**Tracked firefighting robot with water cannon**

**Who and why**
- Municipal and industrial brigades must put water on tank, tunnel and warehouse fires where a crew can't stand.
- They need a radio-controlled tracked vehicle that drags a charged hose and aims a water cannon. It carries no tank or pump.

**Business**
- 30 robots a year.
- Build cost under €20,000, bought items included.
- We build special vehicles: sheet, machine and weld shops, painting and electrical assembly. Regional suppliers offer castings, forgings, mouldings, extrusions, gears, rubber, plating, printed parts and circuit boards.

**Size and mass**
- Passes an 800 mm opening with the cannon straight ahead.
- At most 1,450 mm long with the hose coupling, and 1,200 mm high with the cannon raised.
- At most 250 kg, for a van's tail lift.

**Driving**
- At least 1 m/s.
- Pulls a hose with 400 N, also while spraying, and on 15 degree ramps with the water off.
- Climbs 100 mm kerbs.
- 30 minutes at full power, without exhaust. The energy store is changed on site without opening the electronics.

**Water**
- 1,000 L/min with 8 bar at the inlet, from straight jet to fog.
- All water parts bear 10 bar.
- Aims 40 degrees to each side, and from level to 70 degrees up.
- Stands unanchored on level ground at full jet.

**Interfaces**
- Inlet thread G2 1/2, with a Storz B coupling.
- The cannon's foot fits a DN65 PN16 flange: 185 mm across, four 18 mm holes on 145 mm.

**Safety and surroundings**
- Lost radio stops all motion within 1 s. An emergency stop also shuts the water within 10 s, without hammering the hose.
- A dead robot can be towed.
- The operator sees ahead in the dark, and all round.
- Soot, mud, falling water and washing down.

---

**The jet wants to push the robot over**

I start with recoil, because it sets the layout. At 8 bar water leaves at about 40 m/s. 1,100 L/min is 18.3 kg/s, so the thrust is near 730 N, or 700 N after losses. At 10 bar I design for 880 N. A brigade pump can surge, so a relief valve at the inlet opens at 8.3 bar and holds the line to 9, where thrust is 790 N.

The jet axis stands 710 mm high, so a level jet tips with 790 × 0.71 = 561 N m. I estimate 233 kg, or 2,286 N, with the mass centre 3 mm behind the middle. The rear edge of ground contact lies under the sprocket at 398 mm. That gives 2,286 × 0.395 = 903 N m, a factor of 1.6. Every extra 100 mm of height would cost 79 N m, so the cannon stays low.

To the side the support ends at the small wheels' outer faces, about 300 mm from the mass centre: 686 N m. A jet straight across would leave a factor of only 1.2. At 45 degrees the sideways part is 397 N m, a factor of 1.7. I therefore end the pan's travel at ±45 degrees, with a limit screw 1.5 degrees beyond.

Weight is useful here, and the cost aim favours plain sheet, so the hull is S235 steel and not aluminium. The 16 kg battery goes low in the nose. Placed 430 mm further back, it would take 67 N m from the holding moment.

The hose adds 400 × 0.395 = 158 N m to the jet's 561. With aluminium wheels throughout, the robot would hold 776 N m against these 719, a factor of only 1.08. The eight large wheels at the front are therefore steel: their extra 17 kg, on average 0.76 m ahead of the rear edge, lift the factor to 1.26. All twenty wheels in solid steel would make the robot 247 kg, too near the limit.

**Tracks, and a drive that clears the ground**

The hull is 326 mm wide between two 150 mm rubber tracks. With sprocket guards and their screw heads the robot is 709 mm wide. Tracks of 200 mm would make that 809 and miss the opening. A track mould for 30 robots a year would eat into the budget, so I use a catalogue track of 37 pitches of 60 mm.

Pulling 400 N up 15 degrees takes 400 + 592 N, plus about 229 N of rolling drag: 1,221 N. A ten-pocket sprocket has a 95.5 mm pitch radius, so each side needs 58 N m. A 1,000 W motor gives 3.2 N m at 3,000 rpm. Through a 15:1 gearbox, a 25:15 chain and 90% efficiency that is 72 N m at 120 rpm, or 1.2 m/s.

I consider putting the sprocket straight on the gearbox. The sprocket's axis is 110 mm above ground and the gearbox is 90 mm square, so it would hang down to 65 mm, below the floor at 92. The chain lifts the gearbox to 172 mm, adds reduction and keeps track tension off its shaft. The sprocket turns on a dead axle whose outer end sits in a block on the guard. The motor slides 7 mm forward to take up chain wear.

Each track frame is two 4.76 mm plates, 48 mm apart, on three studs. The idler stands high, so the track's ramp reaches about 140 mm and meets a 100 mm kerb. Four swing arms with coil-over dampers give the small wheels 28 mm of travel. The front wheel is rigid, since it almost touches the idler. An M12 screw pushes the idler forward along an open fork, and a 9.53 mm cheek doubles the fork against kerb blows. With a cheek of 7.94 mm the fork would yield at 5.4 kN, just under the 5.5 kN that I estimate for a blow.

**A waterway that doesn't steer itself**

The simplest cannon turns sideways once and carries its nozzle beside the pan axis. With my joint lengths that offset is 67 + 23 + 37 + 49 = 176 mm. At 880 N the jet would twist the pan with 155 N m, and the drive peaks at 38. I lead the water round a level loop instead, so the jet's line passes through both axes. Recoil then loads neither drive. What remains is seal drag and weight: about 6 kg at 0.15 m, or 9 N m, on the tilt.

Both joints share one swivel: a stainless spindle with a 50 mm bore, two thin bearings, and a 50-tooth bronze wheel on a single-start worm. The worm's 5 degree lead holds the aim without a brake. At 40% efficiency the pan gets 1.5 × 50 × 0.4 = 30 N m and the tilt 2.7 × 50 × 0.4 = 54 N m. Our gear supplier's hobbing can't sink a throat, so the teeth are straight and are run in with their worm.

A curved waterway can't be drilled, so the four elbows are sand-cast in A356 round cores. Their 9 mm and 7 mm walls suit casting; 10 bar asks at most 15 MPa of them, inside the tightest bend. The gear cases number 60 a year and are plain enough to mill from block, which saves a pattern. A small actuator slides a sleeve 25 mm past a fixed brass baffle, to go from jet to fog. Barrel and sleeve are hard-anodised, because they run on each other.

The inlet is 76.2 mm stainless pipe, thick enough for its G2 1/2 threads. A split clamp leads the hose's pull into the rear wall; oversize wall holes let it settle where the pipe lies. The ball valve stays open only while powered. Its capacitor shuts it in 8 s, slowly, to spare the hose.

**Sheet, heat and wiring**

Hull, covers, fenders and guards are laser-cut and folded, which needs no tools of their own. Thick pads back the thin hull sides at studs, axles and mast. Hubs, wheels and axles are turned.

Sealing the whole hull would trap the motors' heat. I let a fan draw air from the nose to the rear wall, and put drivers, converter, radio and controller in a welded aluminium box with a gasketed lid. Its 4.76 mm floor is the heat sink.

The battery holds 48 V × 30 Ah = 1,440 Wh. At 2,300 W that lasts 38 minutes. Power runs through its fuse, a drawer connector, an isolator and a contactor. The stop button drops the contactor, the aiming drives and the valve. Pull cables release the track brakes, and two eyes take the tow rope.

The cannon's leads end in three plugs with different pole counts, so it comes off its flange with its wiring. Their loops leave slack for pan and tilt. A dome camera stands on a mast; a driving camera and two lamps look ahead.

**Building it and getting back in**

The hull is welded and painted first. Sprockets go on, then the track frames, built on the bench. Motors, chains and tracks follow, then guards and side plates. Piping, mast and electrics box go in before the cannon; battery and covers come last.

To tension a track, the side plate comes off alone and the guard keeps holding the axle. To change the battery, the front plate and four screws come out; the electronics stay shut.

**Check against the brief**

- Width 709 mm of 800, length 1,281 mm of 1,450, height 1,035 mm of 1,200 at 80 degrees: met.
- Mass: 233 kg of the 250 allowed: met by estimate, to be weighed. The pieces come to 230 kg, cables and paint to about 3.
- Speed 1.2 m/s against 1: met by calculation.
- Run time: 38 minutes at 2,300 W. With both motors at full output their losses may draw more; 30 minutes allow 2,880 W. Draw and motor heat are to be tested.
- Hose pull on the ramp with the water off: met by calculation, 72 N m against 58, where the ground gives a friction coefficient of 0.45.
- Hose pull with a level jet at 8 bar: met by calculation. Jet and hose tip with 497 + 158 = 655 N m, which the robot's 903 N m holds by 1.38, and a surge to 9 bar by 1.26. The controller limits the tracks' pull so that the two stay under 660 N m. The drive needs 400 + 700 + 229 = 1,329 N, or 63 N m a side of its 72. Pulling against an 8 bar jet still needs a friction coefficient of 0.48.
- Kerbs: the ramp is high enough; climbing is to be tested. I estimate the fork yields at 6.1 kN with the idler fully out, against a 5.5 kN blow. That is too close for an estimate, so the test must be run at 233 kg with the idler fully out. If the fork bends, it needs a thicker cheek.
- Flow: 1,100 L/min with 8 bar at the nozzle. Losses in the loop and at the baffle's web come off that. 1,000 L/min needs 6.6 bar there, which leaves them 1.4 of the inlet's 8. They are to be worked out and tested; a wider baffle gap would make up a shortfall.
- Jet to fog: a 25 mm sleeve stroke; patterns to be tested.
- 10 bar: at most 15 MPa in the castings, which yield near 80 even as cast, and 13 in the stainless spindle's thinnest wall; the assembly is to be pressure-tested.
- Aim ±45 degrees against 40, and 0 to 80 against 70: met.
- Standing at full jet: factor 1.6 on level ground, by estimate. Staying put also needs a friction coefficient of 0.35, so wet or muddy ground stays open: grip must be measured there, and less than the 0.48 for pulling calls for another tread.
- Inlet thread G2 1/2, Storz B coupling, and cannon flange of 185 mm with four 18 mm holes on 145: met.
- Water shut in 8 s of the 10 allowed: met by the valve's rating. The surge in the hose isn't shown; it must be worked out for the buyer's hose length. Radio stop, aimed at 0.5 s: to be tested.
- Battery change, towing and views: provided. Soot, mud, falling water and washing down: to be tested.
- Cost: not costed, so the €20,000 isn't shown; that takes quotes and shop hours. Folded steel, catalogue drives and tracks, and milling instead of extra patterns serve it.

design.py (build123d, millimetres) builds the pieces and their assembly, and ends with product, the parts list, where each made piece names the folder of its shop programs. Its other words: bodies: what moves as one, the first standing still; joins: how the copies of a body hold; joints: a tree, each at 0 in the pose drawn; stops: copies that meet at the end of a range; loops: pins that close a linkage; couples: gears, screws, belts and cables; followers: pushed along until they touch; rolls: how it runs on the floor; springs: their two ends; cables: drawn only; order: each copy with the way it comes from, and how far; show: about six seconds of the product at work; along: threaded on before the wire is fixed; yearly: how many are made in a year; spec: the ratings, loads, sizes and flows of such a product; drives: what moves each axis; tools: tool points with their payload. Part 1 of 5:

FILE: design.py
"""Tracked firefighting robot with an electric monitor. The nose points to -y, the robot's left is +x."""
import math
from collections import defaultdict
from functools import cache

from build123d import *


# ---- Stock and threads
TRIM_T, COVER_T, HULL_T, FRAME_T, STAY_T, PLATE_T = 1.52, 1.9, 3.42, 4.76, 7.94, 9.53
BEND_R = {TRIM_T: 1.6, COVER_T: 2, HULL_T: 3.5, FRAME_T: 5, STAY_T: 12}
G_QUARTER, G_PIPE = 13.157, 75.184  # G1/4 and G2 1/2, ISO 228
PITCH = {3: 0.5, 4: 0.7, 5: 0.8, 6: 1, 8: 1.25, 10: 1.5, 12: 1.75, 16: 2, G_QUARTER: 1.337, G_PIPE: 2.309}
TAP_DRILL = {3: 2.5, 4: 3.3, 5: 4.2, 6: 5, 8: 6.8, 10: 8.5, 12: 10.2, 16: 14, G_QUARTER: 11.8}
CLEAR = {3: 3.4, 4: 4.5, 5: 5.5, 6: 6.6, 8: 9, 10: 11, 12: 13.5, 16: 18}
WELD_NUT_HOLE = {5: 7.1, 6: 8.1}  # DIN 929
GLAND_PITCH, FINE_PITCH, GLAND_HOLE, CAN_GLAND_D = 1.5, 1, 16.3, 10
LEAD_IN, SLIP, PRESS = 0.5, 0.1, 0.02  # chamfer of seats and ends; play of a spigot in its bore; grip of a pressed ring

# ---- Hull; points in side view are (y, z)
HULL_X = 163
WALL_X = HULL_X - HULL_T
NOSE_Y, TAIL_Y, FLOOR_Z, KNEE_Z = -464, 505, 92, 180
FLOOR_TOP = FLOOR_Z + HULL_T
TUB = [(NOSE_Y, 335), (NOSE_Y, KNEE_Z), (-396, FLOOR_Z), (450, FLOOR_Z), (TAIL_Y, 150), (TAIL_Y, 447)]  # floor and rear wall
CHIN_L = 103
FRONT = [tuple(knee + (toe - knee) * CHIN_L / math.dist(*TUB[1:3]) for knee, toe in zip(*TUB[1:3])), TUB[1], (NOSE_Y, 301)]
HATCH_X, HATCH_TOP, HATCH_LOW = 143, 290, 94  # opening behind the front plate, through which the battery slides
FRONT_SCREW_X, FRONT_SCREW_ZS, CHIN_SCREW = 153, (282, 234, 204), 17
LAMP_X, LAMP_Z, LAMP_W, LAMP_H, LAMP_BEZEL, LAMP_BACK, LENS = 87, 237, 120, 92, 6, 72, 50
LAMP_SCREWS = (102, 30)
EYE_Z, EYE_D, RANGER_Z, RANGER_D = 202, 16, 251, 12
DECK_Z, DECK_FRONT, DECK_BACK, DECK_LIP = 470, -48.5, 150, 36
DECK_UNDER = DECK_Z - FRAME_T
DECK_HOLE, DECK_HOLE_Y = (80, 150), 57  # lets the riser through
DRIP_STRIP, DRAINS = (DECK_BACK - 4, DECK_BACK + 14), [(s * 100, y) for s in (-1, 1) for y in (-382, 435)]
DECK_SCREW_YS, DECK_TRIM_X, DECK_FRONT_SCREW_XS = (-25, 125), HULL_X + 0.05, (-85, 0, 85)
BONNET = [(-483, 300), (-483, 348), (-44, 430.5)]
LID = [(DECK_BACK + 1, DECK_Z - COVER_T - 0.5), (TAIL_Y + 8, 448.5)]
SKIRT, SKIRT_X, COVER_GAP = 22, HULL_X + 0.3, 2.2
COVER_SEAL = (316, 10, 3)  # across the rear edge of bonnet and lid
TRIM_X = SKIRT_X + COVER_T
BONNET_SCREWS, LID_SCREWS, SKIRT_SCREW = (125, 275, 425), (30, 285), 14  # above the fenders, and before the mast
GRILLE_W, GRILLE_H, GRILLE_SLOT, GRILLE_PITCH, GRILLE_SLOTS = 334, 50, (3.5, 30), 8.5, 16
STRAP_W, GRILLE_SCREW_X, GRILLE_SCREW_ZS = 18, 155, (310, 336)
FENDER = [(-514, 299), (-477, 339), (100, 400), (515, 232)]
FENDER_X, FENDER_W, FENDER_LIP = 258, 160, 22
FENDER_HOLE, FENDER_HOLE_PITCH, FENDER_HOLES = 5, 7.5, (19, 6)
FENDER_STAYS = [(1, 122), (1, 468), (2, 245)]  # slope, and distance along it
FENDER_SCREW_XS, STAY_W, STAY_END, STAY_FOOT, STAY_SCREWS, STAY_SCREW_DROP = (220, 296), 44, 312, 62, 24, 42
EARTH_STUD = (456, 390)
STUD_PAD_D, AXLE_PAD, MAST_PAD = 80, (345, 445, 150), (432, 296, 378)  # welded inside the hull sides
TOW_X, TOW_Z, TOW_ROOT, TOW_REACH, TOW_HOLE = 145, 200, 70, 33, 25
FAN, FAN_T, FAN_BORE, FAN_HUB, FAN_SCREWS, FAN_Z, VENT_SLOT, VENT_PITCH, VENT_SLOTS = 120, 25, 116, 42, (105, 105), 240, 6, 10, 11

# ---- Running gear
TRACK_X, TRACK_W, TRACK_BAND, TREAD, TRACK_PITCH, TRACK_LINKS = 255, 150, 10, 10, 60, 37
LUG_H, LUG_ROOT, LUG_TIP, LUG_W, LUG_PLAY = 15, 26, 14, 64, 3
GUIDE = LUG_W / 2 + LUG_PLAY  # from the track's middle to the inner face of every wheel
RUN_Z = TRACK_BAND + TREAD
WHEEL_D, ROLLER_D, SMALL_D, POCKETS = 130, 100, 90, 10
DRUM_R = round(POCKETS * TRACK_PITCH / math.tau - TRACK_BAND / 2, 1)
IDLER, FRONT_WHEEL, ROLLER, SPROCKET = (-412, 195), (-320, RUN_Z + WHEEL_D / 2), (80, 290), (398, RUN_Z + DRUM_R)
TRACK_WHEELS = [(SPROCKET, DRUM_R), (ROLLER, ROLLER_D / 2), (IDLER, WHEEL_D / 2), (FRONT_WHEEL, WHEEL_D / 2)]
BALL_BEARINGS = {"6001": (12, 17.1, 28, 8), "6004": (20, 27, 42, 12), "6005": (25, 32, 47, 12)}  # bore, inner ring, outside, width
TIGHT_OUTSIDE = {"6005"}  # only the ring that turns is pressed: the outer one in the sprockets, the inner one on axles and worms
SEATS = {number: (outside - PRESS if number in TIGHT_OUTSIDE else outside, width) for number, (_, _, outside, width) in BALL_BEARINGS.items()}  # N7, or H7
FRAME_GAP = 24  # from the track's middle to each frame plate
FRAME_OUT = FRAME_GAP + FRAME_T
FRAME = [(-367, 138, 15), (-352, 46, 36), (-280, 46, 25), (-215, 118, 20), (190, 118, 15), (190, 266, 20), (83, 323.5, 31), (10, 301, 60), (-330, 254), (-423, 239, 22)]  # 4 or more inside the lugs' tips, and cut back 40 where a kerb bends the track in between idler and front wheel
FRAME_FORK = [(-20, 33, 3), (-20, -33, 3)]  # along the idler's slide and up from it
CHEEK_T, CHEEK_END, CHEEK_LOW = PLATE_T, 82, -44  # doubles each fork; along the slide and up from it
FRAME_WINDOWS = [[(-205, 190, 12), (-85, 145, 12), (-85, 264, 12), (-205, 246, 12)], [(-40, 170, 12), (95, 170, 12), (95, 215, 12), (-40, 270, 12)]]
SPANNER_WINDOW = [(0, 19, 4), (0, -55, 12), (78, -55, 12), (78, 12, 12)]  # from the back of the tension block
FRAME_TIES, TIE_D = [(-335, 148), (-265, 120)], 20
PIVOT = (26, 141)
STUDS = [(-208, 149), PIVOT, (165, 238)]
STUD_D, SPACER_D, AXLE_PILOT = 31, 19.96, 20
HUB_D, HUB_SPIGOT, HUB_HALF, HUB_BORE = 56, 50, 23.5, 37
IDLER_FLANGE, IDLER_FLANGE_T, IDLER_PLAY = 68, 3, 0.2
AXLE_HALF, AXLE_COLLAR, WHEEL_BOSS = 46, 25, 26
WHEEL_FACES, SMALL_FACES = (GUIDE, 70), (GUIDE, 53)
WHEEL_HOLES, ROLLER_HOLES = (6, 42, 18), (6, 33, 13)  # count, radius, diameter
ARM_L, ARM_LUG, ARM_WEB, ARM_BOSS_R, ARM_HUB_R, ARM_SWING, WHEEL_SINK = 140, (83, 18), 10, 18, 27, 13, 0.5
ARM_SLOPE = math.degrees(math.asin((RUN_Z - WHEEL_SINK + SMALL_D / 2 - PIVOT[1]) / ARM_L))
ARM_EYE = tuple(Vector(*ARM_LUG).rotate(Axis.Z, ARM_SLOPE))[:2]
BUSH_D, BUSH_L, SLEEVE_BORE = 23, 20, 10.2
DAMPER_L, DAMPER_LEAN, DAMPER_SEATS, DAMPER_PIN, SPRING_D, SPRING_WIRE = 125, 4, (30, 102), 16, 36, 5
SLIDE_ANGLE, SLIDE_RANGE = 13, (-4, 36)  # with a new track; the fork and the screw leave 8 more for one that has stretched
TENSION_AT, TENSION_H, TENSION_T, TENSION_SCREWS, TENSION_BOLT = 88, 58, 20, 38, 110
SIDE_X = 316
SIDE_PLATE = [(-20, 293, 6), (-377, 258), (-319, 165), (-262, 80), (-214, 80, 6), (-171, 109, 15), (-20, 114, 10), (26, 78, 16), (72, 113, 10), (204, 121, 6), (204, 249, 6), (149, 269, 6), (80, 280)]
ROLLER_NOTCH, WHEEL_NOTCH, PIVOT_PEEP = 76, 70, 30
BOSS_D, BOSS_SCREW_R, BOSS_CLOCK = 44, 16.5, 20
SPARE_AT, SPARE_HOLES, SPARE_TOP = (-72, 196), (40, 20), 29  # five empty holes in the side plate
STANDOFFS, STANDOFF_D = [(157, 182), (165, 149)], 18
BOSS_L = SIDE_X - FRAME_T - TRACK_X - FRAME_OUT
GUARD_NUT, GUARD_RELIEF = 6.8, 10  # ISO 4032 M8; the guard's foot lies behind the side plate on nuts of its own, and clears the rear wheel's travel
STANDOFF_L = BOSS_L - GUARD_NUT - HULL_T
GUARD_FOOT_X = TRACK_X + FRAME_OUT + STANDOFF_L
GUARD_X, GUARD_STEP, GUARD_LOW, GUARD_TOP, GUARD_TOE = 351, 203, 130, 243, 138
GUARD_ARM = [(240, GUARD_LOW, 20), (455, 45, 30), (505, 45, 25), (534, 98, 30), (520, 146, 25), (250, GUARD_TOP, 20)]
BLOCK_LEAN, BLOCK_SCREWS, BLOCK_RISE, BLOCK_T = -22, (65, 28), 20, 21
DRUM_HALF, DRUM_RIM, DRUM_HUB, DRUM_SPIGOT, STAR_SPIGOT, DRUM_BORE, DRUM_BOLT_R, DRUM_HOLES = 66, (GUIDE, 50), 88, 58, 48, 41, 36, (8, 66, 25)
AXLE_GROOVE, AXLE_LAND = (23.9, 1.3), 4  # DIN 471 25 x 1.2

# ---- Traction drive: ISO 606 08B-1 chain and a 90 mm gearbox
CHAIN_PITCH, CHAIN_LINKS, CHAIN_ROLLER, TOOTH_T, WHEEL_TEETH, PINION_TEETH, CHAIN_SPAN, CHAIN_ANGLE = 12.7, 44, 8.51, 7.2, 25, 15, 151.06, 156
SHROUD_W, SHROUD_HALF, SHROUD_L, CHAIN_COVER_L = 39, 65, 160, 82
CHAIN_SET = (-7, 1)  # the gear motor slides forward by 7, which takes up 2.3% of wear
MOTOR_SLIDE, MOTOR_EAR, JACK_GAP = (100, 94), (54, 30), 5
CHAIN_X = TRACK_X - DRUM_HALF + TOOTH_T / 2
PINION = (SPROCKET[0] + CHAIN_SPAN * math.cos(math.radians(CHAIN_ANGLE)), SPROCKET[1] + CHAIN_SPAN * math.sin(math.radians(CHAIN_ANGLE)))
CHAIN_WHEELS = [(SPROCKET, WHEEL_TEETH * CHAIN_PITCH / math.tau), (PINION, PINION_TEETH * CHAIN_PITCH / math.tau)]
GEARBOX, GEARBOX_SPIGOT, GEARBOX_SCREW_R, GEARBOX_DEEP, DRIVE_SHAFT, DRIVE_SHAFT_L, DRIVE_KEY_AT = 90, 80, 50, 88, 20, 40, 24
BRAKE_LEVER, BRAKE_STOP, BRAKE_WIRE = 245, 205, 25  # the release lever and its cable's stop, from the shaft; the wire, from the gearbox's face

# ---- Feed pipe
PAN_Y, PIPE_Z, PIPE_D, PIPE_BORE, PIPE_BEND = 52, 395, 76.2, 66.7, 63
NIPPLE_L, PIPE_THREAD, PIPE_ENGAGED, VALVE_L, INLET_L, RELIEF_L, PIPE_HOLE = 47, 23, 20, 150, 268, 130, 84
UNION, UNION_COLLAR, UNION_TAIL, UNION_GASKET, UNION_NUT = 22, (72, 6), 66, (3, 2.4), 38  # the gasket free and fitted
VALVE_Y = PAN_Y + PIPE_BEND + NIPPLE_L + UNION + VALVE_L / 2
VALVE_BORE, UNION_FACE, UNION_MOUTH = 60, UNION_GASKET[1] - UNION - VALVE_L / 2, -PIPE_ENGAGED - UNION - VALVE_L / 2
INLET_Y = VALVE_Y + VALVE_L / 2 - PIPE_ENGAGED
RELIEF_Y = INLET_Y + INLET_L - PIPE_ENGAGED
COUPLING_Y = RELIEF_Y + RELIEF_L - PIPE_ENGAGED
RELIEF_BRANCH, RELIEF_PORT, TRANSMITTER_L = 60, 50, 62  # from the relief valve's mouth; its G1/4 port, from the axis
SEAT_SCREWS = (150, 40)
CLAMP_HALF, CLAMP_EAR, CLAMP_CROWN, CLAMP_T, CLAMP_GAP, CLAMP_BOLT_X = 78, 27, 48, 25, 2, 53
CLAMP_SCREWS, CLAMP_FLOAT, WIDE_WASHER = (136, 32), 4, (8.4, 30, 2.5)  # the wall's holes let the clamp settle where the pipe lies

# ---- Monitor
BASE_D, BASE_BOLT_R, SEAT_T, BASE_T, BASE_WAIST = 185, 72.5, 18, 16, 86  # DN65 PN16 flange, EN 1092
BASE_COLLAR, BASE_RIBS, BASE_RIB_TOP = 6, 6, 49
PAN_Z, TILT_Z, ELEVATION = 578, 710, 13
FLANGE_D, FLANGE_T, FLANGE_SCREW_R, FLANGE_SCREWS, FLANGE_CLOCK = 108, 12, 47, 8, 22.5
SPIGOT_D, SPIGOT_H, SEAL_D, SEAL_DEPTH, CORD = 78, 3, 73, 2.3, 3  # pilot and O-ring seat of each flange
WATERWAY, SPINDLE_D, SPINDLE_NOSE, SPINDLE_TOP, SPINDLE_FLANGE, NOSE_SEAT = 50, 60, -34, 37, 9, 17
SEAL_GROOVE, CLIP_GROOVE, KEY = (55.1, -31, -27), (57, 2.15), (6, 18, 3)  # DIN 471 groove; two DIN 6885 keys, as the wall is too thin for one of full size
LINER_D, LINER_L, LINER_PRESS, WEEP_W, LID_SEAL = 65, 12, 0.06, 4.76, (70, 78, 5)
CASE_D, CASE_HALF, CASE_ROOM, CASE_FLOOR, BARREL_HALF, CASE_SINK = 136, 23, 108, -9, 58, -15.5
SWIVEL_BEARING, WHEEL_HALF, WHEEL_RIM, WHEEL_HUB = (60, 66.3, 71.7, 78, 10), 10, 7, 70  # 61812
LID_T, LID_BOSS, LID_SCREW_R, LID_SCREW_ANGLES, MAGNET_ANGLE = 4, 88, 61, (40, 140, 215, 325), 267
HOME_ANGLES = {"pan": 40, "tilt": 325}  # the lid screw that holds each home switch; the magnet reaches it at one end of the travel
STOP_ANGLES = {"pan": 90, "tilt": 355}  # the spindle's limit screw, which meets the head of a lid screw 1.5 degrees past each end
MODULE, TEETH, LEAD_ANGLE, PRESSURE_ANGLE, BACKLASH, WORM_L = 2, 50, 5, 20, 0.2, 40
WORM_D = MODULE / math.sin(math.radians(LEAD_ANGLE))
WORM_LEAD = math.pi * MODULE / math.cos(math.radians(LEAD_ANGLE))
GEAR_D = TEETH * WORM_LEAD / math.pi
WORM_Y = (GEAR_D + WORM_D) / 2
WORM_SHOULDER, WORM_NECK, WORM_STUB, STUB_D, STUB_FLAT = 47, 16, 68, 8, 3
OVERRIDE, OVERRIDE_L, OVERRIDE_HOLE, OVERRIDE_PLUG = 10, 8, 18, (23, 2, 4)  # a socket spanner turns the worm by hand
BARREL_SCREW_R, CAP_T, CAP_BORE, WORM_FLOAT = 18.5, 10, 24, 0.2
BOX, BOX_H, BOX_FLOOR, BOX_POCKET, BOX_WINDOW, BOX_SCREWS = (70, 46), 28, 6, 36, (28, 10), (58, 34)
WINDOW_COVER, WINDOW_SCREW_X, BOX_DRAIN = (52, 20), 21.5, (3.5, -11)  # the drain's size and place
MOTOR_PLATE, MOTOR_PLATE_T, MOTOR_RING, MOTOR_SCREW_R, MOTOR_BOSS = (74, 62), 5, (43, 12), 16, 25
CAN_D, CAN_BORE, CAN_L, CAN_END, CAN_SCREW_Z, CAN_GLAND_Z = 55, 50, 141, 3, 7, 24
CAN_BAND, CAN_FLAT, CAN_VENT_ZS, CAN_VENT_ANGLE = (59, 66), (28.25, 19.05), (40, 58), -30
COUPLING_D, COUPLING_L, COUPLING_SCREWS = 20, 24, (5, 18)
ELBOW_D, ELBOW_BORE, ELBOW_BEND, PORT_D, PORT_H = 74, 56, 45, 28, 38
CAST_R, CAST_HUB, BACK_STOCK = 2.5, 80, 2  # fillet; the hub that is left where a flange's back is faced
BACK_CUTTER, OUTLET_GAP = 50, 62  # under the outlet bend the back stays as cast, so many degrees each way
ELBOW_IN, ELBOW_OUT, FRONT_ELBOW_OUT = TILT_Z - PAN_Z - SPINDLE_TOP, 81, 67
LOOP = ELBOW_IN + ELBOW_OUT
TILT_Y, TILT_X, WORM_LEAN = PAN_Y - LOOP, FRONT_ELBOW_OUT + CASE_HALF - LOOP, 45
OUTLET_D, OUTLET_BEND, OUTLET_IN, OUTLET_OUT = 64, 33.5, -TILT_X - SPINDLE_TOP, 70
NOZZLE_FLANGE, NOZZLE_FLANGE_T, NOZZLE_SCREW_R, NOZZLE_SPIGOT, NOZZLE_SEAL = 94, 10, 41, 66, 61
NOZZLE_D, NOZZLE_END, NOZZLE_WEB, NOZZLE_GROOVE, NOZZLE_LIP = 68, 290, (250, 270), (62.8, 200, 204), 56  # along the jet from the tilt axis
SLEEVE_PLAY = 0.2  # as turned; barrel and sleeve run on their hard coats, which take 0.08 of it
WEB_SLOT_R, WEB_SLOT_W, WEB_SLOT_ARC = 17, 15, 50
SLEEVE_START, SLEEVE_D, SLEEVE_BAND, BELL_D, BELL, MOUTH, MOUTH_D, THROAT, SLEEVE_TRAVEL = 130, 78, (83, 160), 102, (250, 284), 321, 84, 304, 25
BAFFLE_D, BAFFLE_FACE, BAFFLE_STEM, BAFFLE_DIMPLES = 58, 302, 17, (6, 17, 7)
BAFFLE_CONE = (-8.4, 4.6)  # from the lip, where it leaves a gap of 570 mm2
ROD_X, ROD_PIN, BRACKET_X, BRACKET_END, ACTUATOR_Z = 61, 298, 47, 232, (160, 246)
ACTUATOR_SCREWS = [(v, z) for v in (-30, -60) for z in (176, 220)]

# ---- Mast
MAST_D, MAST_WALL, MAST_Y, MAST_FOOT_Z, MAST_TOP = 31.75, 3, 482, 300, 637
MAST_X = -HULL_X - PLATE_T - MAST_D / 2
MAST_FOOT, MAST_SCREWS = (438, 502, 72), [(451, 316), (451, 356)]
COLLAR_D, COLLAR_L, CAMERA_PLATE, BUFFER_R, BUFFER_H, CAMERA_D, CAMERA_NECK, CAMERA_H, CAMERA_TURN = 44, 47, 136, 50, 15, 116, 52, 207, 15
ANTENNA_R, ANTENNA_ANGLE, ANTENNA_D, ANTENNA_L, ANTENNA_EAR = 92, 73, 12, 190, 32  # upright behind the camera

# ---- Electrics
BATTERY, BATTERY_Y, HOLDER_W, HOLDER_Y = (230, 300, 160), -215, 30, -120
FOAM, FOAM_FITTED, BATTERY_STOP = (200, 20, 6), 4, (120, 90)
RAIL_X, RAIL_H, RAIL_LEAD = 80, 13, 24  # the battery slides on two rails, 2 above the hatch's sill
EAR_X, EAR_H, EAR_T, EAR_SCREWS, EAR_LUG = 138, 70, 3, (256, 44), 42
DOCK_Z, DOCK_NOSE, DOCK_BODY, DOCK_EARS, DOCK_SCREW_X, FUSE_Z = 45, (48, 22, 22), (58, 32, 30), (88, 4), 37, 40  # drawer connector and main fuse, from the battery's underside
BATTERY_Z, BATTERY_FRONT, BATTERY_BACK = FLOOR_TOP + RAIL_H, BATTERY_Y - BATTERY[1] / 2, BATTERY_Y + BATTERY[1] / 2
BATTERY_TOP = BATTERY_Z + BATTERY[2]
STRAP_Z = FLOOR_TOP + PLATE_T
STRAP_H = BATTERY_TOP + FOAM_FITTED - STRAP_Z
TRAY_Z, TRAY_Y, TRAY_X, TAB_SCREW_X, TRAY_SCREW_YS, TAB = 286, (-425, -51), 149, 141, (-415, -60), (26, 30)
BAY_X, BAY_Y, BAY_DROP, RIM_W, RIM_SCREWS, GASKET_T = 148, (-405, -70), 17, 12, (5, 5), (3, 2.1)  # the sealed box on the tray; the gasket free and fitted
ENTRY, ENTRY_WINDOW, ENTRY_SCREW_X, ENTRY_PITCH = (128, 32, 17), (104, 20), 58, 13
ENTRIES = {  # place, and the leads of each with their diameters, from right to left
    "Right cable entry": ((-68, BAY_Y[1], 372), {"camera": 7, "right motor": 10, "plus": 8, "antenna": 5, "fan": 3, "pan": 7}),
    "Left cable entry": ((68, BAY_Y[1], 372), {"minus": 8, "tilt": 7, "nozzle": 7, "valve": 5, "stop": 7, "pressure": 5, "left motor": 10}),
    "Front cable entry": ((0, BAY_Y[0], 320), {"right lamp": 4, "eye": 4, "ranger": 4, "video": 3, "left lamp": 4}),
}
UNITS = {"Traction driver": ((130, 90, 45), [(-70, -129), (70, -129)]), "Converter": ((106, 70, 32), [(-82, -222)]), "Main fuse": ((80, 36, 30), []),
         "Branch fuse": ((70, 24, 26), [(13, -256)]), "Contactor": ((80, 56, 62), [(95, -222)]), "Precharge relay": ((60, 30, 30), [(13, -222)]),
         "Precharge resistor": ((74, 22, 16), [(13, -189)]), "Radio": ((76, 52, 24), [(97, -335)])}  # length, width, height; places on the tray
UNIT_EAR = 6
BOARD, BOARD_AT, BOARD_T, BOARD_HOLE, BOARD_HOLES, BOARD_POST = (190, 110), (-40, -335), 1.6, 3.2, (90, 100, 3, 2), 10
REAR_FITTINGS = {"Stop button": (105, 385, 22), "Charging socket": (105, 290, 22)}  # x, z, thread
ISOLATOR_AT, ISOLATOR_FLANGE, ISOLATOR_SCREWS, ISOLATOR_BODY, ISOLATOR_STUDS = (-105, 280), (64, 8), (50, 50), (48, 45), (26, 16)  # its M8 studs: apart, long
CHARGE_FUSE_Z, RELEASE_X, RELEASE_Z, RELEASE_D, RELEASE_TRAVEL = 326, 100, 205, 16, 20
FITTING_DEEP, STOP_TRAVEL = 40, 4
PLUG_Y = 44
PLUGS = {name: (x, y) for y, row in ((PLUG_Y, {"supply": -76, "drivers": -60, "pan": -42, "tilt": -17, "nozzle": 13, "valve": 33, "stop": 54, "coil": 76}),
                                     (-PLUG_Y, {"right lamp": -74, "fan": -54, "pressure": -36, "service": -14, "eye": 14, "ranger": 34, "radio": 54, "left lamp": 74})) for name, x in row.items()}
DECK_SOCKETS, SIDE_SOCKET, REAR_GLANDS = [(66, 134), (88, 114)], (250, 400), [(-130, 340), (-105, 385), (130, 340)]
SOCKET_D, SOCKET_BACK, SOCKET_FLANGE, SOCKET_NOSE, SOCKET_PITCH, PLUG_L = 16, 12, 4, 9, 0.75, 44
PLUG_POLES, PLUG_INSERT = {"pan": 12, "tilt": 14, "nozzle": 5}, 10  # no plug fits another's socket
PLUG_LEADS = {"pan": ((5, -2.5), (3, 3.5)), "tilt": ((5, -2.5), (3, 3.5)), "nozzle": ((7, 0),)}  # diameter and place of each cable's own hole in the sealing insert

UP, DOWN = (Align.CENTER, Align.CENTER, Align.MIN), (Align.CENTER, Align.CENTER, Align.MAX)
X, Y, Z = Vector(1, 0, 0), Vector(0, 1, 0), Vector(0, 0, 1)


# ---- Sketch and feature helpers
def polar(radius, angle, centre=(0, 0)):
    return centre[0] + radius * math.cos(math.radians(angle)), centre[1] + radius * math.sin(math.radians(angle))


def facing(point, way, x_dir=None):
    return Location(Plane(origin=point, x_dir=x_dir, z_dir=way))


def ring(radius, count, start=0, z=0):
    return [Pos(*polar(radius, start + k * 360 / count), z) for k in range(count)]


def grid(dx, dy, z=0):
    return [Pos(i * dx / 2, j * dy / 2, z) for i in (-1, 1) for j in (-1, 1)]


def across(x):
    """The side view's plane at x: its coordinates are (y, z)."""
    return Plane(origin=(x, 0, 0), x_dir=Y, z_dir=X)


def outward(side, x, at, angle=0):
    """A place x from the robot's middle, with z pointing out of that side and x at an angle in side view."""
    return facing((side * x, *at), side * X, (0, *polar(1, angle)))


def outline(*corners, treat=fillet):
    """A face through corners (u, v), or (u, v, size) where the corner is rounded or chamfered."""
    with BuildSketch() as sketch:
        Polygon(*[c[:2] for c in corners], align=None)
        for corner in corners:
            if len(corner) == 3:
                treat(sketch.vertices().sort_by_distance(corner[:2])[0], corner[2])
    return sketch.sketch


def turned(*corners):
    """Revolves a half section of (diameter, z) or (diameter, z, chamfer) about Z."""
    revolve(Plane.XZ * outline(*[(c[0] / 2, *c[1:]) for c in corners], treat=chamfer), Axis.Z)


def drill(places, d, depth):
    """Holes down from places whose z points out of the work."""
    with Locations(*places):
        Cylinder(d / 2, depth, align=DOWN, mode=Mode.SUBTRACT)


def tap(places, d, depth):
    """Blind threads, with the tap drill three pitches deeper."""
    drill(places, d, depth)
    drill(places, TAP_DRILL[d], depth + 3 * PITCH[d])


def lead_in(place, d, size=LEAD_IN):
    with Locations(place):
        Cone(d / 2, d / 2 + size, size, align=DOWN, mode=Mode.SUBTRACT)


def pierce(plane, points, d, t):
    drill([plane.location * Pos(*p, t) for p in points], d, t)


def panel(plane, t, *corners):
    extrude(plane * outline(*corners), amount=t, dir=plane.z_dir)


def fold(plane, p, q, angle, t):
    """Bends the sheet that lies right of the line p to q, up or down; gives the plane beyond, with x along that line."""
    a, b, up = plane.from_local_coords(p), plane.from_local_coords(q), plane.z_dir
    centre = a + up * (t + BEND_R[t] if angle > 0 else -BEND_R[t])
    axis = Axis(centre, (b - a) * math.copysign(1, angle))
    revolve(Face(Wire.make_polygon([a, b, b + up * t, a + up * t])), axis, abs(angle))
    spin = Axis((0, 0, 0), axis.direction)
    return Plane(origin=centre + (a - centre).rotate(spin, abs(angle)), x_dir=b - a, z_dir=up.rotate(spin, abs(angle)))


def flats(points, t, x=0):
    """Plane, length and following bend of each flat of a sheet whose first face runs through points in side view."""
    ways = [Vector(0, *q) - Vector(0, *p) for p, q in zip(points, points[1:])]
    bends = [0, *(math.degrees(math.atan2(a.cross(b).X, a.dot(b))) for a, b in zip(ways, ways[1:])), 0]
    backs = [(BEND_R[t] + t * (a > 0)) * math.tan(math.radians(abs(a) / 2)) for a in bends]
    return [(Plane(origin=Vector(x, *p) + way.normalized() * backs[k], x_dir=X, z_dir=X.cross(way)), way.length - backs[k] - backs[k + 1], bends[k + 1])
            for k, (p, way) in enumerate(zip(points, ways))]


def strip(runs, half, t):
    for plane, length, bend in runs:
        panel(plane, t, (-half, 0), (half, 0), (half, length), (-half, length))
        if bend:
            fold(plane, (-half, length), (half, length), bend, t)


def skirt(plane, side, half, start, end, depth, t, mitres=(0, 0)):
    """A flange folded down along one edge of a flat, with its ends drawn in by mitres."""
    p, q = ((half, end), (half, start)) if side > 0 else ((-half, start), (-half, end))
    first, last = mitres[::-side]
    low, length = depth - t - BEND_R[t], end - start
    panel(fold(plane, p, q, -90, t), t, (0, 0), (length, 0), (length - last, low, 2), (first, low, 2))


def tangents(wheels):
    """The heading of a belt from each wheel to the next, counter-clockwise."""
    return [math.degrees(math.atan2(b[1] - a[1], b[0] - a[0]) + math.asin((r - s) / math.dist(a, b))) for (a, r), (b, s) in zip(wheels, wheels[1:] + wheels[:1])]


def belt(wheels, grow=0):
    """The closed path round the wheels, from where it meets the first."""
    normals, edges = [a - 90 for a in tangents(wheels)], []
    for k, (centre, r) in enumerate(wheels):
        start, sweep = normals[k - 1], (normals[k] - normals[k - 1]) % 360
        after, s = wheels[(k + 1) % len(wheels)]
        edges.append(Edge.make_three_point_arc(*[polar(r + grow, start + sweep * f, centre) for f in (0, 0.5, 1)]))
        edges.append(Edge.make_line(polar(r + grow, normals[k], centre), polar(s + grow, normals[k], after)))
    return edges


def stations(edges, count, offset=0):
    """Places at even steps along a path, with x ahead and y inward."""
    total, places = sum(e.length for e in edges), []
    for k in range(count):
        s = (offset + k * total / count) % total
        for edge in edges:
            if s <= edge.length:
                way = edge.tangent_at(s / edge.length)
                places.append(Location(edge.position_at(s / edge.length), math.degrees(math.atan2(way.Y, way.X))))
                break
            s -= edge.length
    return places


def mirrored(part):
    with BuildPart() as twin:
        mirror(part, about=Plane.YZ)
    return twin.part


# ---- Places that two pieces share
TUB_FLATS, FRONT_FLATS, DECK_FLATS = flats(TUB, HULL_T), flats(FRONT, HULL_T), flats([(DECK_FRONT + FRAME_T, DECK_Z - DECK_LIP), (DECK_FRONT + FRAME_T, DECK_UNDER), (DECK_BACK, DECK_UNDER)], FRAME_T)
BONNET_FLATS, LID_FLATS, FENDER_FLATS = flats(BONNET, COVER_T), flats(LID, COVER_T), flats(FENDER, COVER_T, FENDER_X)
GRILLE_Y = BONNET[0][0] - COVER_T


def on_nose(x, z, y=NOSE_Y - HULL_T):
    return facing((x, y, z), -Y, X)


def on_tail(x, z):
    return facing((x, TAIL_Y, z), Y, X)


def on_side(side, plane, along, drop, x):
    """A place on the robot's side, drop below a sloping flat."""
    point = plane.from_local_coords((0, along, -drop))
    return outward(side, x, (point.Y, point.Z))


def skirt_screws(runs, alongs, side, x):
    return [on_side(side, runs[-1][0], along, SKIRT_SCREW - COVER_T, x) for along in alongs]


def stay_place(side, slope, along):
    """A fender stay's place: on the hull's side under the fender, x outward."""
    plane = FENDER_FLATS[slope][0]
    point = plane.from_local_coords((0, along))
    return facing((side * HULL_X, point.Y, point.Z), plane.z_dir, side * X)


def deck_screws(side, x):
    return [outward(side, x, (y, DECK_Z - SKIRT_SCREW)) for y in DECK_SCREW_YS]


def cover_screws(side, x):
    return skirt_screws(BONNET_FLATS, BONNET_SCREWS, side, x) + skirt_screws(LID_FLATS, LID_SCREWS, side, x) + deck_screws(side, x)


FRONT_SCREWS = [on_nose(s * FRONT_SCREW_X, z) for s in (-1, 1) for z in FRONT_SCREW_ZS]
CHIN_SCREWS = [FRONT_FLATS[0][0].location * Pos(s * FRONT_SCREW_X, CHIN_SCREW, HULL_T) for s in (-1, 1)]
LAMPS = [on_nose(s * LAMP_X, LAMP_Z) for s in (-1, 1)]
GRILLE_SCREWS = [on_nose(x, z, GRILLE_Y) for x in (-GRILLE_SCREW_X, 0, GRILLE_SCREW_X) for z in GRILLE_SCREW_ZS]
STAY_HOLES = [facing((STAY_T, s * STAY_SCREWS / 2, -STAY_SCREW_DROP), X) for s in (-1, 1)]
GEARBOX_SCREWS = [polar(GEARBOX_SCREW_R, 45 + 90 * k, PINION) for k in range(4)]
DECK_FRONT_SCREWS = [on_nose(x, DECK_Z - DECK_LIP / 2, DECK_FRONT) for x in DECK_FRONT_SCREW_XS]
FAN_PLACE, PIPE_PLACE, ISOLATOR_PLACE, CHARGE_FUSE_PLACE = on_tail(0, FAN_Z), on_tail(0, PIPE_Z), on_tail(*ISOLATOR_AT), on_tail(0, CHARGE_FUSE_Z)
RELEASES = {side: on_tail(side * RELEASE_X, RELEASE_Z) for side in (1, -1)}
BOSS_SCREWS = [polar(BOSS_SCREW_R, BOSS_CLOCK + 90 * k, STUDS[0]) for k in range(4)]
BLOCK_HOLES = [Pos(0, BLOCK_RISE) * p for p in grid(*BLOCK_SCREWS)]
TRAY_SCREWS = [Pos(s * TAB_SCREW_X, y, TRAY_Z) for s in (-1, 1) for y in TRAY_SCREW_YS]
DAMPER_TOP = polar(DAMPER_L, 90 - DAMPER_LEAN, ARM_EYE)
PLUG_PEGS = [(PLUGS["stop"][0] + s * 8.02, PLUG_Y - 3.175) for s in (-1, 1)]  # Molex Mega-Fit
BOARD_SCREWS = [(p.position.X, p.position.Y) for p in GridLocations(*BOARD_HOLES).local_locations]


def unit_holes(size):
    length, width, _ = size
    return grid(length - 2 * UNIT_EAR, width - 2 * UNIT_EAR) if width > 60 else [Pos(s * (length / 2 - UNIT_EAR), 0) for s in (-1, 1)]


def block_place(side, x):
    """The axle block's place, with y up the guard on both sides."""
    return outward(side, x, SPROCKET, BLOCK_LEAN + 90 - 90 * side)


def height(points, y):
    (y0, z0), (y1, z1) = points[-2:]
    return z0 + (z1 - z0) * (y - y0) / (y1 - y0)


def shroud_place(x):
    """On the pinion's axis, with y along the chain toward the shroud's nose."""
    return Pos(x, *PINION) * Rot(CHAIN_ANGLE, 0, 0)


# ---- Hull and covers
def hull_side(side):
    prow, step = BONNET[0][0] + 4, DECK_FRONT + FRAME_T
    corner_r = HULL_T + BEND_R[HULL_T]
    with BuildPart() as plate:
        panel(Plane.XY, HULL_T, (NOSE_Y, FRONT[2][1] + 2), *[(*p, corner_r) for p in TUB[1:5]], (TAIL_Y, height(LID, TAIL_Y) - COVER_GAP, 3),
              (DECK_BACK, height(LID, DECK_BACK) - COVER_GAP - 1), (DECK_BACK - 6, DECK_UNDER), (step, DECK_UNDER, 6), (step, height(BONNET, step) - COVER_GAP),
              (prow, height(BONNET, prow) - COVER_GAP, 4), (prow, FRONT[2][1] + 2, 3))
        pierce(Plane.XY, STUDS, CLEAR[12], HULL_T)
        pierce(Plane.XY, [SPROCKET], AXLE_PILOT + 0.2, HULL_T)
        with BuildSketch():
            for places, d in (([PINION], DRIVE_SHAFT + 4), (GEARBOX_SCREWS, CLEAR[8])):
                with Locations(*[(y + sum(CHAIN_SET) / 2, z) for y, z in places]):
                    SlotCenterToCenter(CHAIN_SET[1] - CHAIN_SET[0], d)
        extrude(amount=HULL_T, mode=Mode.SUBTRACT)
        for d, places in ((WELD_NUT_HOLE[5], cover_screws(1, 0)), (CLEAR[6], [stay_place(1, *stay) * hole for stay in FENDER_STAYS for hole in STAY_HOLES])):
            pierce(Plane.XY, [(p.position.Y, p.position.Z) for p in places], d, HULL_T)
        if side > 0:
            pierce(Plane.XY, [SIDE_SOCKET], GLAND_HOLE, HULL_T)
        else:
            pierce(Plane.XY, MAST_SCREWS, CLEAR[8], HULL_T)
            pierce(Plane.XY, [EARTH_STUD], CLEAR[6], HULL_T)
    return plate.part


@cache
def make_left_hull_side():
    return hull_side(1)


@cache
def make_right_hull_side():
    return hull_side(-1)


@cache
def make_tub():
    with BuildPart() as tub:
        strip(TUB_FLATS, WALL_X, HULL_T)
        with BuildSketch(TUB_FLATS[1][0].offset(-20)):
            with Locations((0, HATCH_LOW / 2 - 10)):
                Rectangle(2 * HATCH_X, HATCH_LOW + 20)
        extrude(amount=40, mode=Mode.SUBTRACT)
        with Locations((0, NOSE_Y, KNEE_Z - 2)):
            Box(2 * HATCH_X, 20, HATCH_TOP - KNEE_Z + 2, align=UP, mode=Mode.SUBTRACT)
        drill(FRONT_SCREWS + CHIN_SCREWS, WELD_NUT_HOLE[6], 2 * HULL_T + 1)
        drill([Pos(*at, FLOOR_TOP) for at in DRAINS], CLEAR[8], HULL_T)
        drill([PIPE_PLACE], PIPE_HOLE, HULL_T)
        drill([PIPE_PLACE * p for p in grid(*CLAMP_SCREWS)], 8 + 2 * CLAMP_FLOAT + 0.5, HULL_T)
        drill([*[on_tail(*at) for at in REAR_GLANDS], *RELEASES.values()], GLAND_HOLE, HULL_T)
        drill([ISOLATOR_PLACE], ISOLATOR_BODY[0] + 0.5, HULL_T)
        drill([ISOLATOR_PLACE * p for p in grid(*ISOLATOR_SCREWS)], CLEAR[5], HULL_T)
        drill([CHARGE_FUSE_PLACE * p for p in unit_holes(UNITS["Branch fuse"][0])], CLEAR[4], HULL_T)
        drill([FAN_PLACE * p for p in grid(*FAN_SCREWS)], CLEAR[4], HULL_T)
        with BuildSketch(FAN_PLACE):  # the cooling air leaves here
            for x in [(k - VENT_SLOTS // 2) * VENT_PITCH for k in range(VENT_SLOTS)]:
                with Locations((x, 0)):
                    SlotOverall(math.sqrt(FAN_BORE ** 2 - 4 * x ** 2), VENT_SLOT, rotation=90)
        extrude(amount=-HULL_T, mode=Mode.SUBTRACT)
        for x, z, d in REAR_FITTINGS.values():
            drill([on_tail(x, z)], d + 0.3, HULL_T)
    return tub.part


@cache
def make_deck():
    with BuildPart() as deck:
        strip(DECK_FLATS, HULL_X - BEND_R[TRIM_T], FRAME_T)  # clears the bends of its trim
        with BuildSketch(Plane.XY.offset(DECK_Z)):
            with Locations((0, DECK_HOLE_Y)):
                RectangleRounded(*DECK_HOLE, 3)
        extrude(amount=-FRAME_T, mode=Mode.SUBTRACT)
        drill([Pos(0, PAN_Y) * p for p in grid(*SEAT_SCREWS, DECK_Z)], CLEAR[8], FRAME_T)
        drill([Pos(*p, DECK_Z) for p in DECK_SOCKETS], SOCKET_D, FRAME_T)
        drill(DECK_FRONT_SCREWS, 4, FRAME_T)
    return deck.part


@cache
def make_drip_strip():
    front, back = DRIP_STRIP
    with BuildPart() as lap:  # sheds the deck's water onto the lid
        panel(Plane.XY, COVER_T, (-HULL_X, front, 2), (HULL_X, front, 2), (HULL_X, back, 2), (-HULL_X, back, 2))
    return lap.part


@cache
def make_stud_pad():
    with BuildPart() as pad:  # spreads a frame stud's moment over the hull side
        Cylinder(STUD_PAD_D / 2, PLATE_T, align=UP)
        pierce(Plane.XY, [(0, 0)], CLEAR[12], PLATE_T)
    return pad.part


@cache
def make_axle_pad():
    front, back, top = AXLE_PAD
    with BuildPart() as pad:  # leads the dead axle's moment into the floor
        panel(Plane.XY, PLATE_T, (front, FLOOR_TOP), (back, FLOOR_TOP), (back, top, 10), (front, top, 10))
        pierce(Plane.XY, [SPROCKET], CLEAR[12], PLATE_T)
    return pad.part


@cache
def make_mast_pad():
    front, low, top = MAST_PAD
    with BuildPart() as pad:  # leads the mast's moment into the rear wall
        panel(Plane.XY, PLATE_T, (front, low, 10), (TAIL_Y - HULL_T, low), (TAIL_Y - HULL_T, top), (front, top, 10))
        pierce(Plane.XY, MAST_SCREWS, 8, PLATE_T)
    return pad.part


@cache
def make_tow_eye():
    with BuildPart() as eye:  # takes a shackle, to tow or lift the robot
        panel(Plane.XY, PLATE_T, (0, -TOW_ROOT / 2), (TOW_REACH + TOW_HOLE, -TOW_HOLE, 22), (TOW_REACH + TOW_HOLE, TOW_HOLE, 22), (0, TOW_ROOT / 2))
        pierce(Plane.XY, [(TOW_REACH, 0)], TOW_HOLE, PLATE_T)
    return eye.part


@cache
def make_front_plate():
    with BuildPart() as plate:
        strip(FRONT_FLATS, HULL_X, HULL_T)
        with BuildSketch(*LAMPS):
            RectangleRounded(LAMP_BACK + 2, LAMP_BACK + 2, 6)
        extrude(amount=-HULL_T, mode=Mode.SUBTRACT)
        drill([lamp * p for lamp in LAMPS for p in grid(*LAMP_SCREWS)], CLEAR[5], HULL_T)
        drill(FRONT_SCREWS + CHIN_SCREWS, CLEAR[6], HULL_T)
        drill([on_nose(0, EYE_Z)], EYE_D, HULL_T)
        drill([on_nose(0, RANGER_Z)], RANGER_D, HULL_T)
    return plate.part


def cover(runs, screws, start):
    half = SKIRT_X - BEND_R[COVER_T]
    plane, length, _ = runs[-1]
    strip(runs, half, COVER_T)
    for side in (-1, 1):
        skirt(plane, side, half, start, length, SKIRT, COVER_T)
        drill(skirt_screws(runs, screws, side, TRIM_X), CLEAR[5], COVER_T)


@cache
def make_bonnet():
    with BuildPart() as bonnet:
        cover(BONNET_FLATS, BONNET_SCREWS, 2)
        drill(GRILLE_SCREWS, CLEAR[4], COVER_T)
        with BuildSketch(*[on_nose(s * GRILLE_SCREW_X / 2, BONNET[0][1] + GRILLE_H / 2, GRILLE_Y) for s in (-1, 1)]):  # the air comes in here, and climbs the tub's nose as a splash baffle
            RectangleRounded(GRILLE_SLOTS * GRILLE_PITCH - 4, GRILLE_SLOT[1], 2)
        extrude(amount=-COVER_T, mode=Mode.SUBTRACT)
    return bonnet.part


@cache
def make_rear_lid():
    with BuildPart() as lid:
        cover(LID_FLATS, LID_SCREWS, 0)
    return lid.part


def trim(length, screws):
    with BuildPart() as bar:
        panel(Plane.XY, TRIM_T, (0, 0, 1), (length, 0, 1), (length, -SKIRT, 1), (0, -SKIRT, 1))
        pierce(Plane.XY, [(along, -SKIRT_SCREW) for along in screws], CLEAR[5], TRIM_T)
    return bar.part


@cache
def make_bonnet_trim():
    return trim(BONNET_FLATS[1][1] - 4, BONNET_SCREWS)


@cache
def make_lid_trim():
    return trim(LID_FLATS[0][1], LID_SCREWS)


DECK_TRIM_FACE = Plane(on_nose(0, DECK_Z, DECK_FRONT))


@cache
def make_deck_trim():
    half, face, length = DECK_TRIM_X - BEND_R[TRIM_T], DECK_TRIM_FACE, DECK_BACK - DECK_FRONT - BEND_R[TRIM_T] - 1
    with BuildPart() as bar:
        panel(face, TRIM_T, (-half, 0), (-half, -DECK_LIP), (half, -DECK_LIP), (half, 0))
        panel(fold(face, (half, 0), (half, -DECK_LIP), -90, TRIM_T), TRIM_T, (0, 0), (DECK_LIP, 0), (DECK_LIP, 8), (SKIRT, 30), (SKIRT, length, 1), (0, length, 1))
        panel(fold(face, (-half, -DECK_LIP), (-half, 0), -90, TRIM_T), TRIM_T, (0, 0), (DECK_LIP, 0), (DECK_LIP, length, 1), (DECK_LIP - SKIRT, length, 1), (DECK_LIP - SKIRT, 30), (0, 8))
        drill([p * Pos(0, 0, TRIM_T) for side in (-1, 1) for p in deck_screws(side, DECK_TRIM_X)], CLEAR[5], TRIM_T)
        drill([p * Pos(0, 0, TRIM_T) for p in DECK_FRONT_SCREWS], CLEAR[4], TRIM_T)
    return bar.part


@cache
def make_grille():
    with BuildPart() as grille:
        with BuildSketch():
            with Locations((0, BONNET[0][1] + GRILLE_H / 2)):
                RectangleRounded(GRILLE_W, GRILLE_H, 2)
                with Locations((-GRILLE_SCREW_X / 2, 0), (GRILLE_SCREW_X / 2, 0)):
                    with GridLocations(GRILLE_PITCH, 0, GRILLE_SLOTS, 1):
                        SlotOverall(GRILLE_SLOT[1], GRILLE_SLOT[0], rotation=90, mode=Mode.SUBTRACT)
        extrude(amount=TRIM_T)
        pierce(Plane.XY, [(p.position.X, p.position.Z) for p in GRILLE_SCREWS], CLEAR[4], TRIM_T)
    return grille.part


@cache
def make_grille_strap():
    with BuildPart() as strap:
        with BuildSketch():
            with Locations((0, BONNET[0][1] + GRILLE_H / 2)):
                RectangleRounded(STRAP_W, GRILLE_H, 2)
        extrude(amount=TRIM_T)
        pierce(Plane.XY, [(0, z) for z in GRILLE_SCREW_ZS], CLEAR[4], TRIM_T)
    return strap.part

@cache
def make_left_fender():
    half = FENDER_W / 2 - COVER_T - BEND_R[COVER_T]
    mitres = [0, *((FENDER_LIP - 4) * math.tan(math.radians(-bend / 2)) for _, _, bend in FENDER_FLATS)]
    nose, nose_length, _ = FENDER_FLATS[0]
    with BuildPart() as fender:
        strip(FENDER_FLATS, half, COVER_T)
        for k, (plane, length, bend) in enumerate(FENDER_FLATS):
            skirt(plane, 1, half, 0.5 * bool(k), length - 0.5 * bool(bend), FENDER_LIP, COVER_T, mitres[k:k + 2])
        skirt(nose, -1, half, 0, nose_length - 0.5, FENDER_LIP, COVER_T, mitres[:2])
        with BuildSketch(nose):
            for row in range(FENDER_HOLES[1]):  # staggered
                with Locations((0, nose_length / 2 + (row - FENDER_HOLES[1] / 2) * FENDER_HOLE_PITCH + 2)):
                    with GridLocations(FENDER_HOLE_PITCH, 0, FENDER_HOLES[0] - row % 2, 1):
                        Circle(FENDER_HOLE / 2)
        extrude(amount=COVER_T, mode=Mode.SUBTRACT)
        for slope, along in FENDER_STAYS:
            pierce(FENDER_FLATS[slope][0], [(x - FENDER_X, along) for x in FENDER_SCREW_XS], CLEAR[6], COVER_T)
    return fender.part


@cache
def make_right_fender():
    return mirrored(make_left_fender())


@cache
def make_fender_stay():
    under, root, half = Plane.XY.offset(-STAY_T), STAY_T + BEND_R[STAY_T], STAY_W / 2
    with BuildPart() as stay:
        panel(under, STAY_T, (root, -half), (STAY_END - HULL_X, -15, 8), (STAY_END - HULL_X, 15, 8), (root, half))
        panel(fold(under, (root, -half), (root, half), -90, STAY_T), STAY_T, (0, 0), (STAY_W, 0), (STAY_W, STAY_FOOT - root, 5), (0, STAY_FOOT - root, 5))
        pierce(under, [(x - HULL_X, 0) for x in FENDER_SCREW_XS], 6, STAY_T)
        drill(STAY_HOLES, CLEAR[6], STAY_T)
    return stay.part


# ---- Running gear
def slide_place(along=0):
    return Location(polar(along, SLIDE_ANGLE, IDLER), SLIDE_ANGLE)


def on_slide(corners, along=0):
    return [(*tuple((slide_place(along) * Pos(u, v)).position)[:2], *size) for u, v, *size in corners]


TENSION_HOLES = on_slide([(TENSION_T / 2, s * TENSION_SCREWS / 2) for s in (-1, 1)], TENSION_AT)


@cache
def frame_outline():
    with BuildSketch() as sketch:
        add(outline(*on_slide(FRAME_FORK), *FRAME))
        with Locations(slide_place()):  # open to the front, so that no steel stands before the idler when it is run back
            SlotCenterToCenter(2 * SLIDE_RANGE[1] - 0.2, HUB_SPIGOT + 0.2, mode=Mode.SUBTRACT)
    return sketch.sketch


@cache
def make_frame_plate():
    with BuildPart() as plate:
        with BuildSketch():
            add(frame_outline())
            for window in (*FRAME_WINDOWS, on_slide(SPANNER_WINDOW, TENSION_AT + TENSION_T)):
                add(outline(*window), mode=Mode.SUBTRACT)
        extrude(amount=FRAME_T)
        pierce(Plane.XY, [FRONT_WHEEL, ROLLER], HUB_SPIGOT + 0.2, FRAME_T)
        pierce(Plane.XY, STUDS, CLEAR[10], FRAME_T)
        pierce(Plane.XY, STANDOFFS + FRAME_TIES + TENSION_HOLES, CLEAR[8], FRAME_T)
        pierce(Plane.XY, [(PIVOT[0] + s * DAMPER_TOP[0], PIVOT[1] + DAMPER_TOP[1]) for s in (-1, 1)], 8.3, FRAME_T)
    return plate.part


@cache
def make_fork_cheek():
    with BuildPart() as cheek:  # welded inside a plate's fork round its outer edges, and takes a kerb's blow with it
        with BuildSketch():
            add(frame_outline())
            add(outline(*on_slide([(-CHEEK_END, CHEEK_LOW), (CHEEK_END, CHEEK_LOW, 12), (CHEEK_END, CHEEK_END), (-CHEEK_END, CHEEK_END)])), mode=Mode.INTERSECT)
        extrude(amount=CHEEK_T)
    return cheek.part


@cache
def make_frame_stud():
    length = TRACK_X - FRAME_OUT - HULL_X
    with BuildPart() as stud:
        turned((0, 0), (STUD_D, 0, 1), (STUD_D, length, 1), (0, length))
        tap([facing((0, 0, 0), -Z)], 12, 20)
        tap([Pos(0, 0, length)], 10, 21)
    return stud.part


@cache
def make_frame_spacer():
    with BuildPart() as spacer:  # the middle one is the arms' pivot
        turned((CLEAR[10], -FRAME_GAP), (SPACER_D, -FRAME_GAP, LEAD_IN), (SPACER_D, FRAME_GAP, LEAD_IN), (CLEAR[10], FRAME_GAP))
    return spacer.part


@cache
def make_frame_tie():
    with BuildPart() as tie:  # joins the two plates beside the front wheel
        turned((0, -FRAME_GAP), (TIE_D, -FRAME_GAP, LEAD_IN), (TIE_D, FRAME_GAP, LEAD_IN), (0, FRAME_GAP))
        tap([Pos(0, 0, FRAME_GAP), facing((0, 0, -FRAME_GAP), -Z)], 8, 14)
    return tie.part


@cache
def make_tension_block():
    with BuildPart() as block:  # also joins the two plates
        Box(2 * FRAME_GAP, TENSION_H, TENSION_T, align=UP)
        pierce(Plane.XY, [(0, 0)], 12, TENSION_T)
        tap([facing((side * FRAME_GAP, s * TENSION_SCREWS / 2, TENSION_T / 2), side * X) for side in (-1, 1) for s in (-1, 1)], 8, 14)
    return block.part


@cache
def make_hub():
    seat, width = SEATS["6004"]
    half = [(HUB_D, FRAME_GAP - 0.1, LEAD_IN), (HUB_SPIGOT, FRAME_GAP - 0.1), (HUB_SPIGOT, FRAME_OUT, LEAD_IN), (seat, FRAME_OUT, LEAD_IN), (seat, HUB_HALF - width), (HUB_BORE, HUB_HALF - width)]
    with BuildPart() as hub:
        turned(*half, *[(d, -z, *c) for d, z, *c in half[::-1]])
    return hub.part


IDLER_GROOVE = (FRAME_GAP - CHEEK_T - IDLER_PLAY, FRAME_OUT + IDLER_PLAY)


@cache
def make_idler_hub():
    (seat, width), (inner, outer) = SEATS["6004"], IDLER_GROOVE
    waist, end = inner - IDLER_FLANGE_T, outer + IDLER_FLANGE_T
    half = [(HUB_SPIGOT, waist), (IDLER_FLANGE, waist), (IDLER_FLANGE, inner), (HUB_SPIGOT, inner), (HUB_SPIGOT, outer), (IDLER_FLANGE, outer), (IDLER_FLANGE, end, LEAD_IN), (seat, end, LEAD_IN),
            (seat, HUB_HALF - width), (HUB_BORE, HUB_HALF - width)]
    with BuildPart() as hub:  # a groove holds each fork and its cheek from both sides
        turned(*half, *[(d, -z, *c) for d, z, *c in half[::-1]])
    return hub.part


@cache
def make_axle():
    bore, _, _, width = BALL_BEARINGS["6004"]
    half = [(AXLE_COLLAR, HUB_HALF - width, LEAD_IN), (bore + PRESS / 2, HUB_HALF - width), (bore + PRESS / 2, HUB_HALF - 0.5), (bore - 0.04, HUB_HALF), (bore - 0.04, AXLE_HALF, 1), (0, AXLE_HALF)]
    with BuildPart() as axle:
        turned(*half, *[(d, -z, *c) for d, z, *c in half[::-1]])
        tap([Pos(0, 0, AXLE_HALF), facing((0, 0, -AXLE_HALF), -Z)], 8, 20)
    return axle.part


def wheel(d, faces, holes=None):
    inner, outer = faces
    bore = BALL_BEARINGS["6004"][0]
    with BuildPart() as disc:
        turned((bore, HUB_HALF, LEAD_IN), (WHEEL_BOSS, HUB_HALF, LEAD_IN), (WHEEL_BOSS, inner), (d, inner, 2), (d, outer, 2), (CLEAR[8], outer), (CLEAR[8], AXLE_HALF + 0.5), (bore, AXLE_HALF + 0.5))
        if holes:
            drill(ring(holes[1], holes[0], z=outer), holes[2], outer - inner)
    return disc.part


@cache
def make_large_wheel():
    return wheel(WHEEL_D, WHEEL_FACES, WHEEL_HOLES)


@cache
def make_carrier_roller():
    return wheel(ROLLER_D, WHEEL_FACES, ROLLER_HOLES)


@cache
def make_small_wheel():
    return wheel(SMALL_D, SMALL_FACES)


ARM_HUB = (ARM_L, 0)
ARM_ROUNDS = [((0, 0), ARM_BOSS_R), (ARM_HUB, ARM_HUB_R), (ARM_LUG, 13)]


@cache
def make_swing_arm():
    seat, width = SEATS["6004"]
    with BuildPart() as arm:  # two share a pivot like scissors
        extrude(Plane.XY.offset(ARM_WEB) * Face(Wire(belt(ARM_ROUNDS, 0.5))), amount=HUB_HALF - ARM_WEB, dir=Z)
        with Locations((0, 0, HUB_HALF)):
            Cylinder(ARM_BOSS_R, HUB_HALF - 0.3, align=DOWN)
        with Locations(ARM_HUB):
            Cylinder(ARM_HUB_R, 2 * HUB_HALF)
        drill([Pos(*ARM_HUB, HUB_HALF)], HUB_BORE, 2 * HUB_HALF)
        drill([Pos(*ARM_HUB, HUB_HALF), facing((*ARM_HUB, -HUB_HALF), -Z)], seat, width)
        drill([Pos(0, 0, HUB_HALF)], BUSH_D - PRESS, HUB_HALF)
        drill([Pos(*ARM_LUG, HUB_HALF)], 10, HUB_HALF)
        chamfer([e for e in arm.edges().filter_by(GeomType.CIRCLE) if round(2 * e.radius) in (round(seat), BUSH_D) and abs(e.arc_center.Z) > HUB_HALF - 0.1], LEAD_IN)
    return arm.part


@cache
def make_damper_sleeve():
    with BuildPart() as sleeve:  # clamped to the arm by an M10 bolt, its seat stays shut up to 55 N m; a 2 g bump gives 36
        turned((SLEEVE_BORE, -ARM_WEB), (DAMPER_PIN, -ARM_WEB, 0.3), (DAMPER_PIN, ARM_WEB), (SLEEVE_BORE, ARM_WEB))
    return sleeve.part


@cache
def make_side_plate():
    with BuildPart() as plate:
        with BuildSketch():
            add(outline(*SIDE_PLATE))
            with Locations(ROLLER):
                Circle(ROLLER_NOTCH, mode=Mode.SUBTRACT)
            with Locations(FRONT_WHEEL, slide_place(SLIDE_RANGE[1])):
                Circle(WHEEL_NOTCH, mode=Mode.SUBTRACT)
        extrude(amount=FRAME_T)
        pierce(Plane.XY, [PIVOT], PIVOT_PEEP, FRAME_T)
        pierce(Plane.XY, BOSS_SCREWS, CLEAR[6], FRAME_T)
        drill([Pos(*SPARE_AT, FRAME_T) * p for p in (*grid(*SPARE_HOLES), Pos(0, SPARE_TOP))], CLEAR[6], FRAME_T)
        pierce(Plane.XY, STANDOFFS, CLEAR[8], FRAME_T)
    return plate.part


@cache
def make_plate_boss():
    with BuildPart() as boss:
        turned((CLEAR[10], 0), (BOSS_D, 0, LEAD_IN), (BOSS_D, BOSS_L, LEAD_IN), (18, BOSS_L), (18, 10), (CLEAR[10], 10))
        tap(ring(BOSS_SCREW_R, 4, z=BOSS_L), 6, 14)
    return boss.part


@cache
def make_standoff():
    with BuildPart() as standoff:
        turned((8, 0), (STANDOFF_D, 0, LEAD_IN), (STANDOFF_D, STANDOFF_L, LEAD_IN), (8, STANDOFF_L))
    return standoff.part
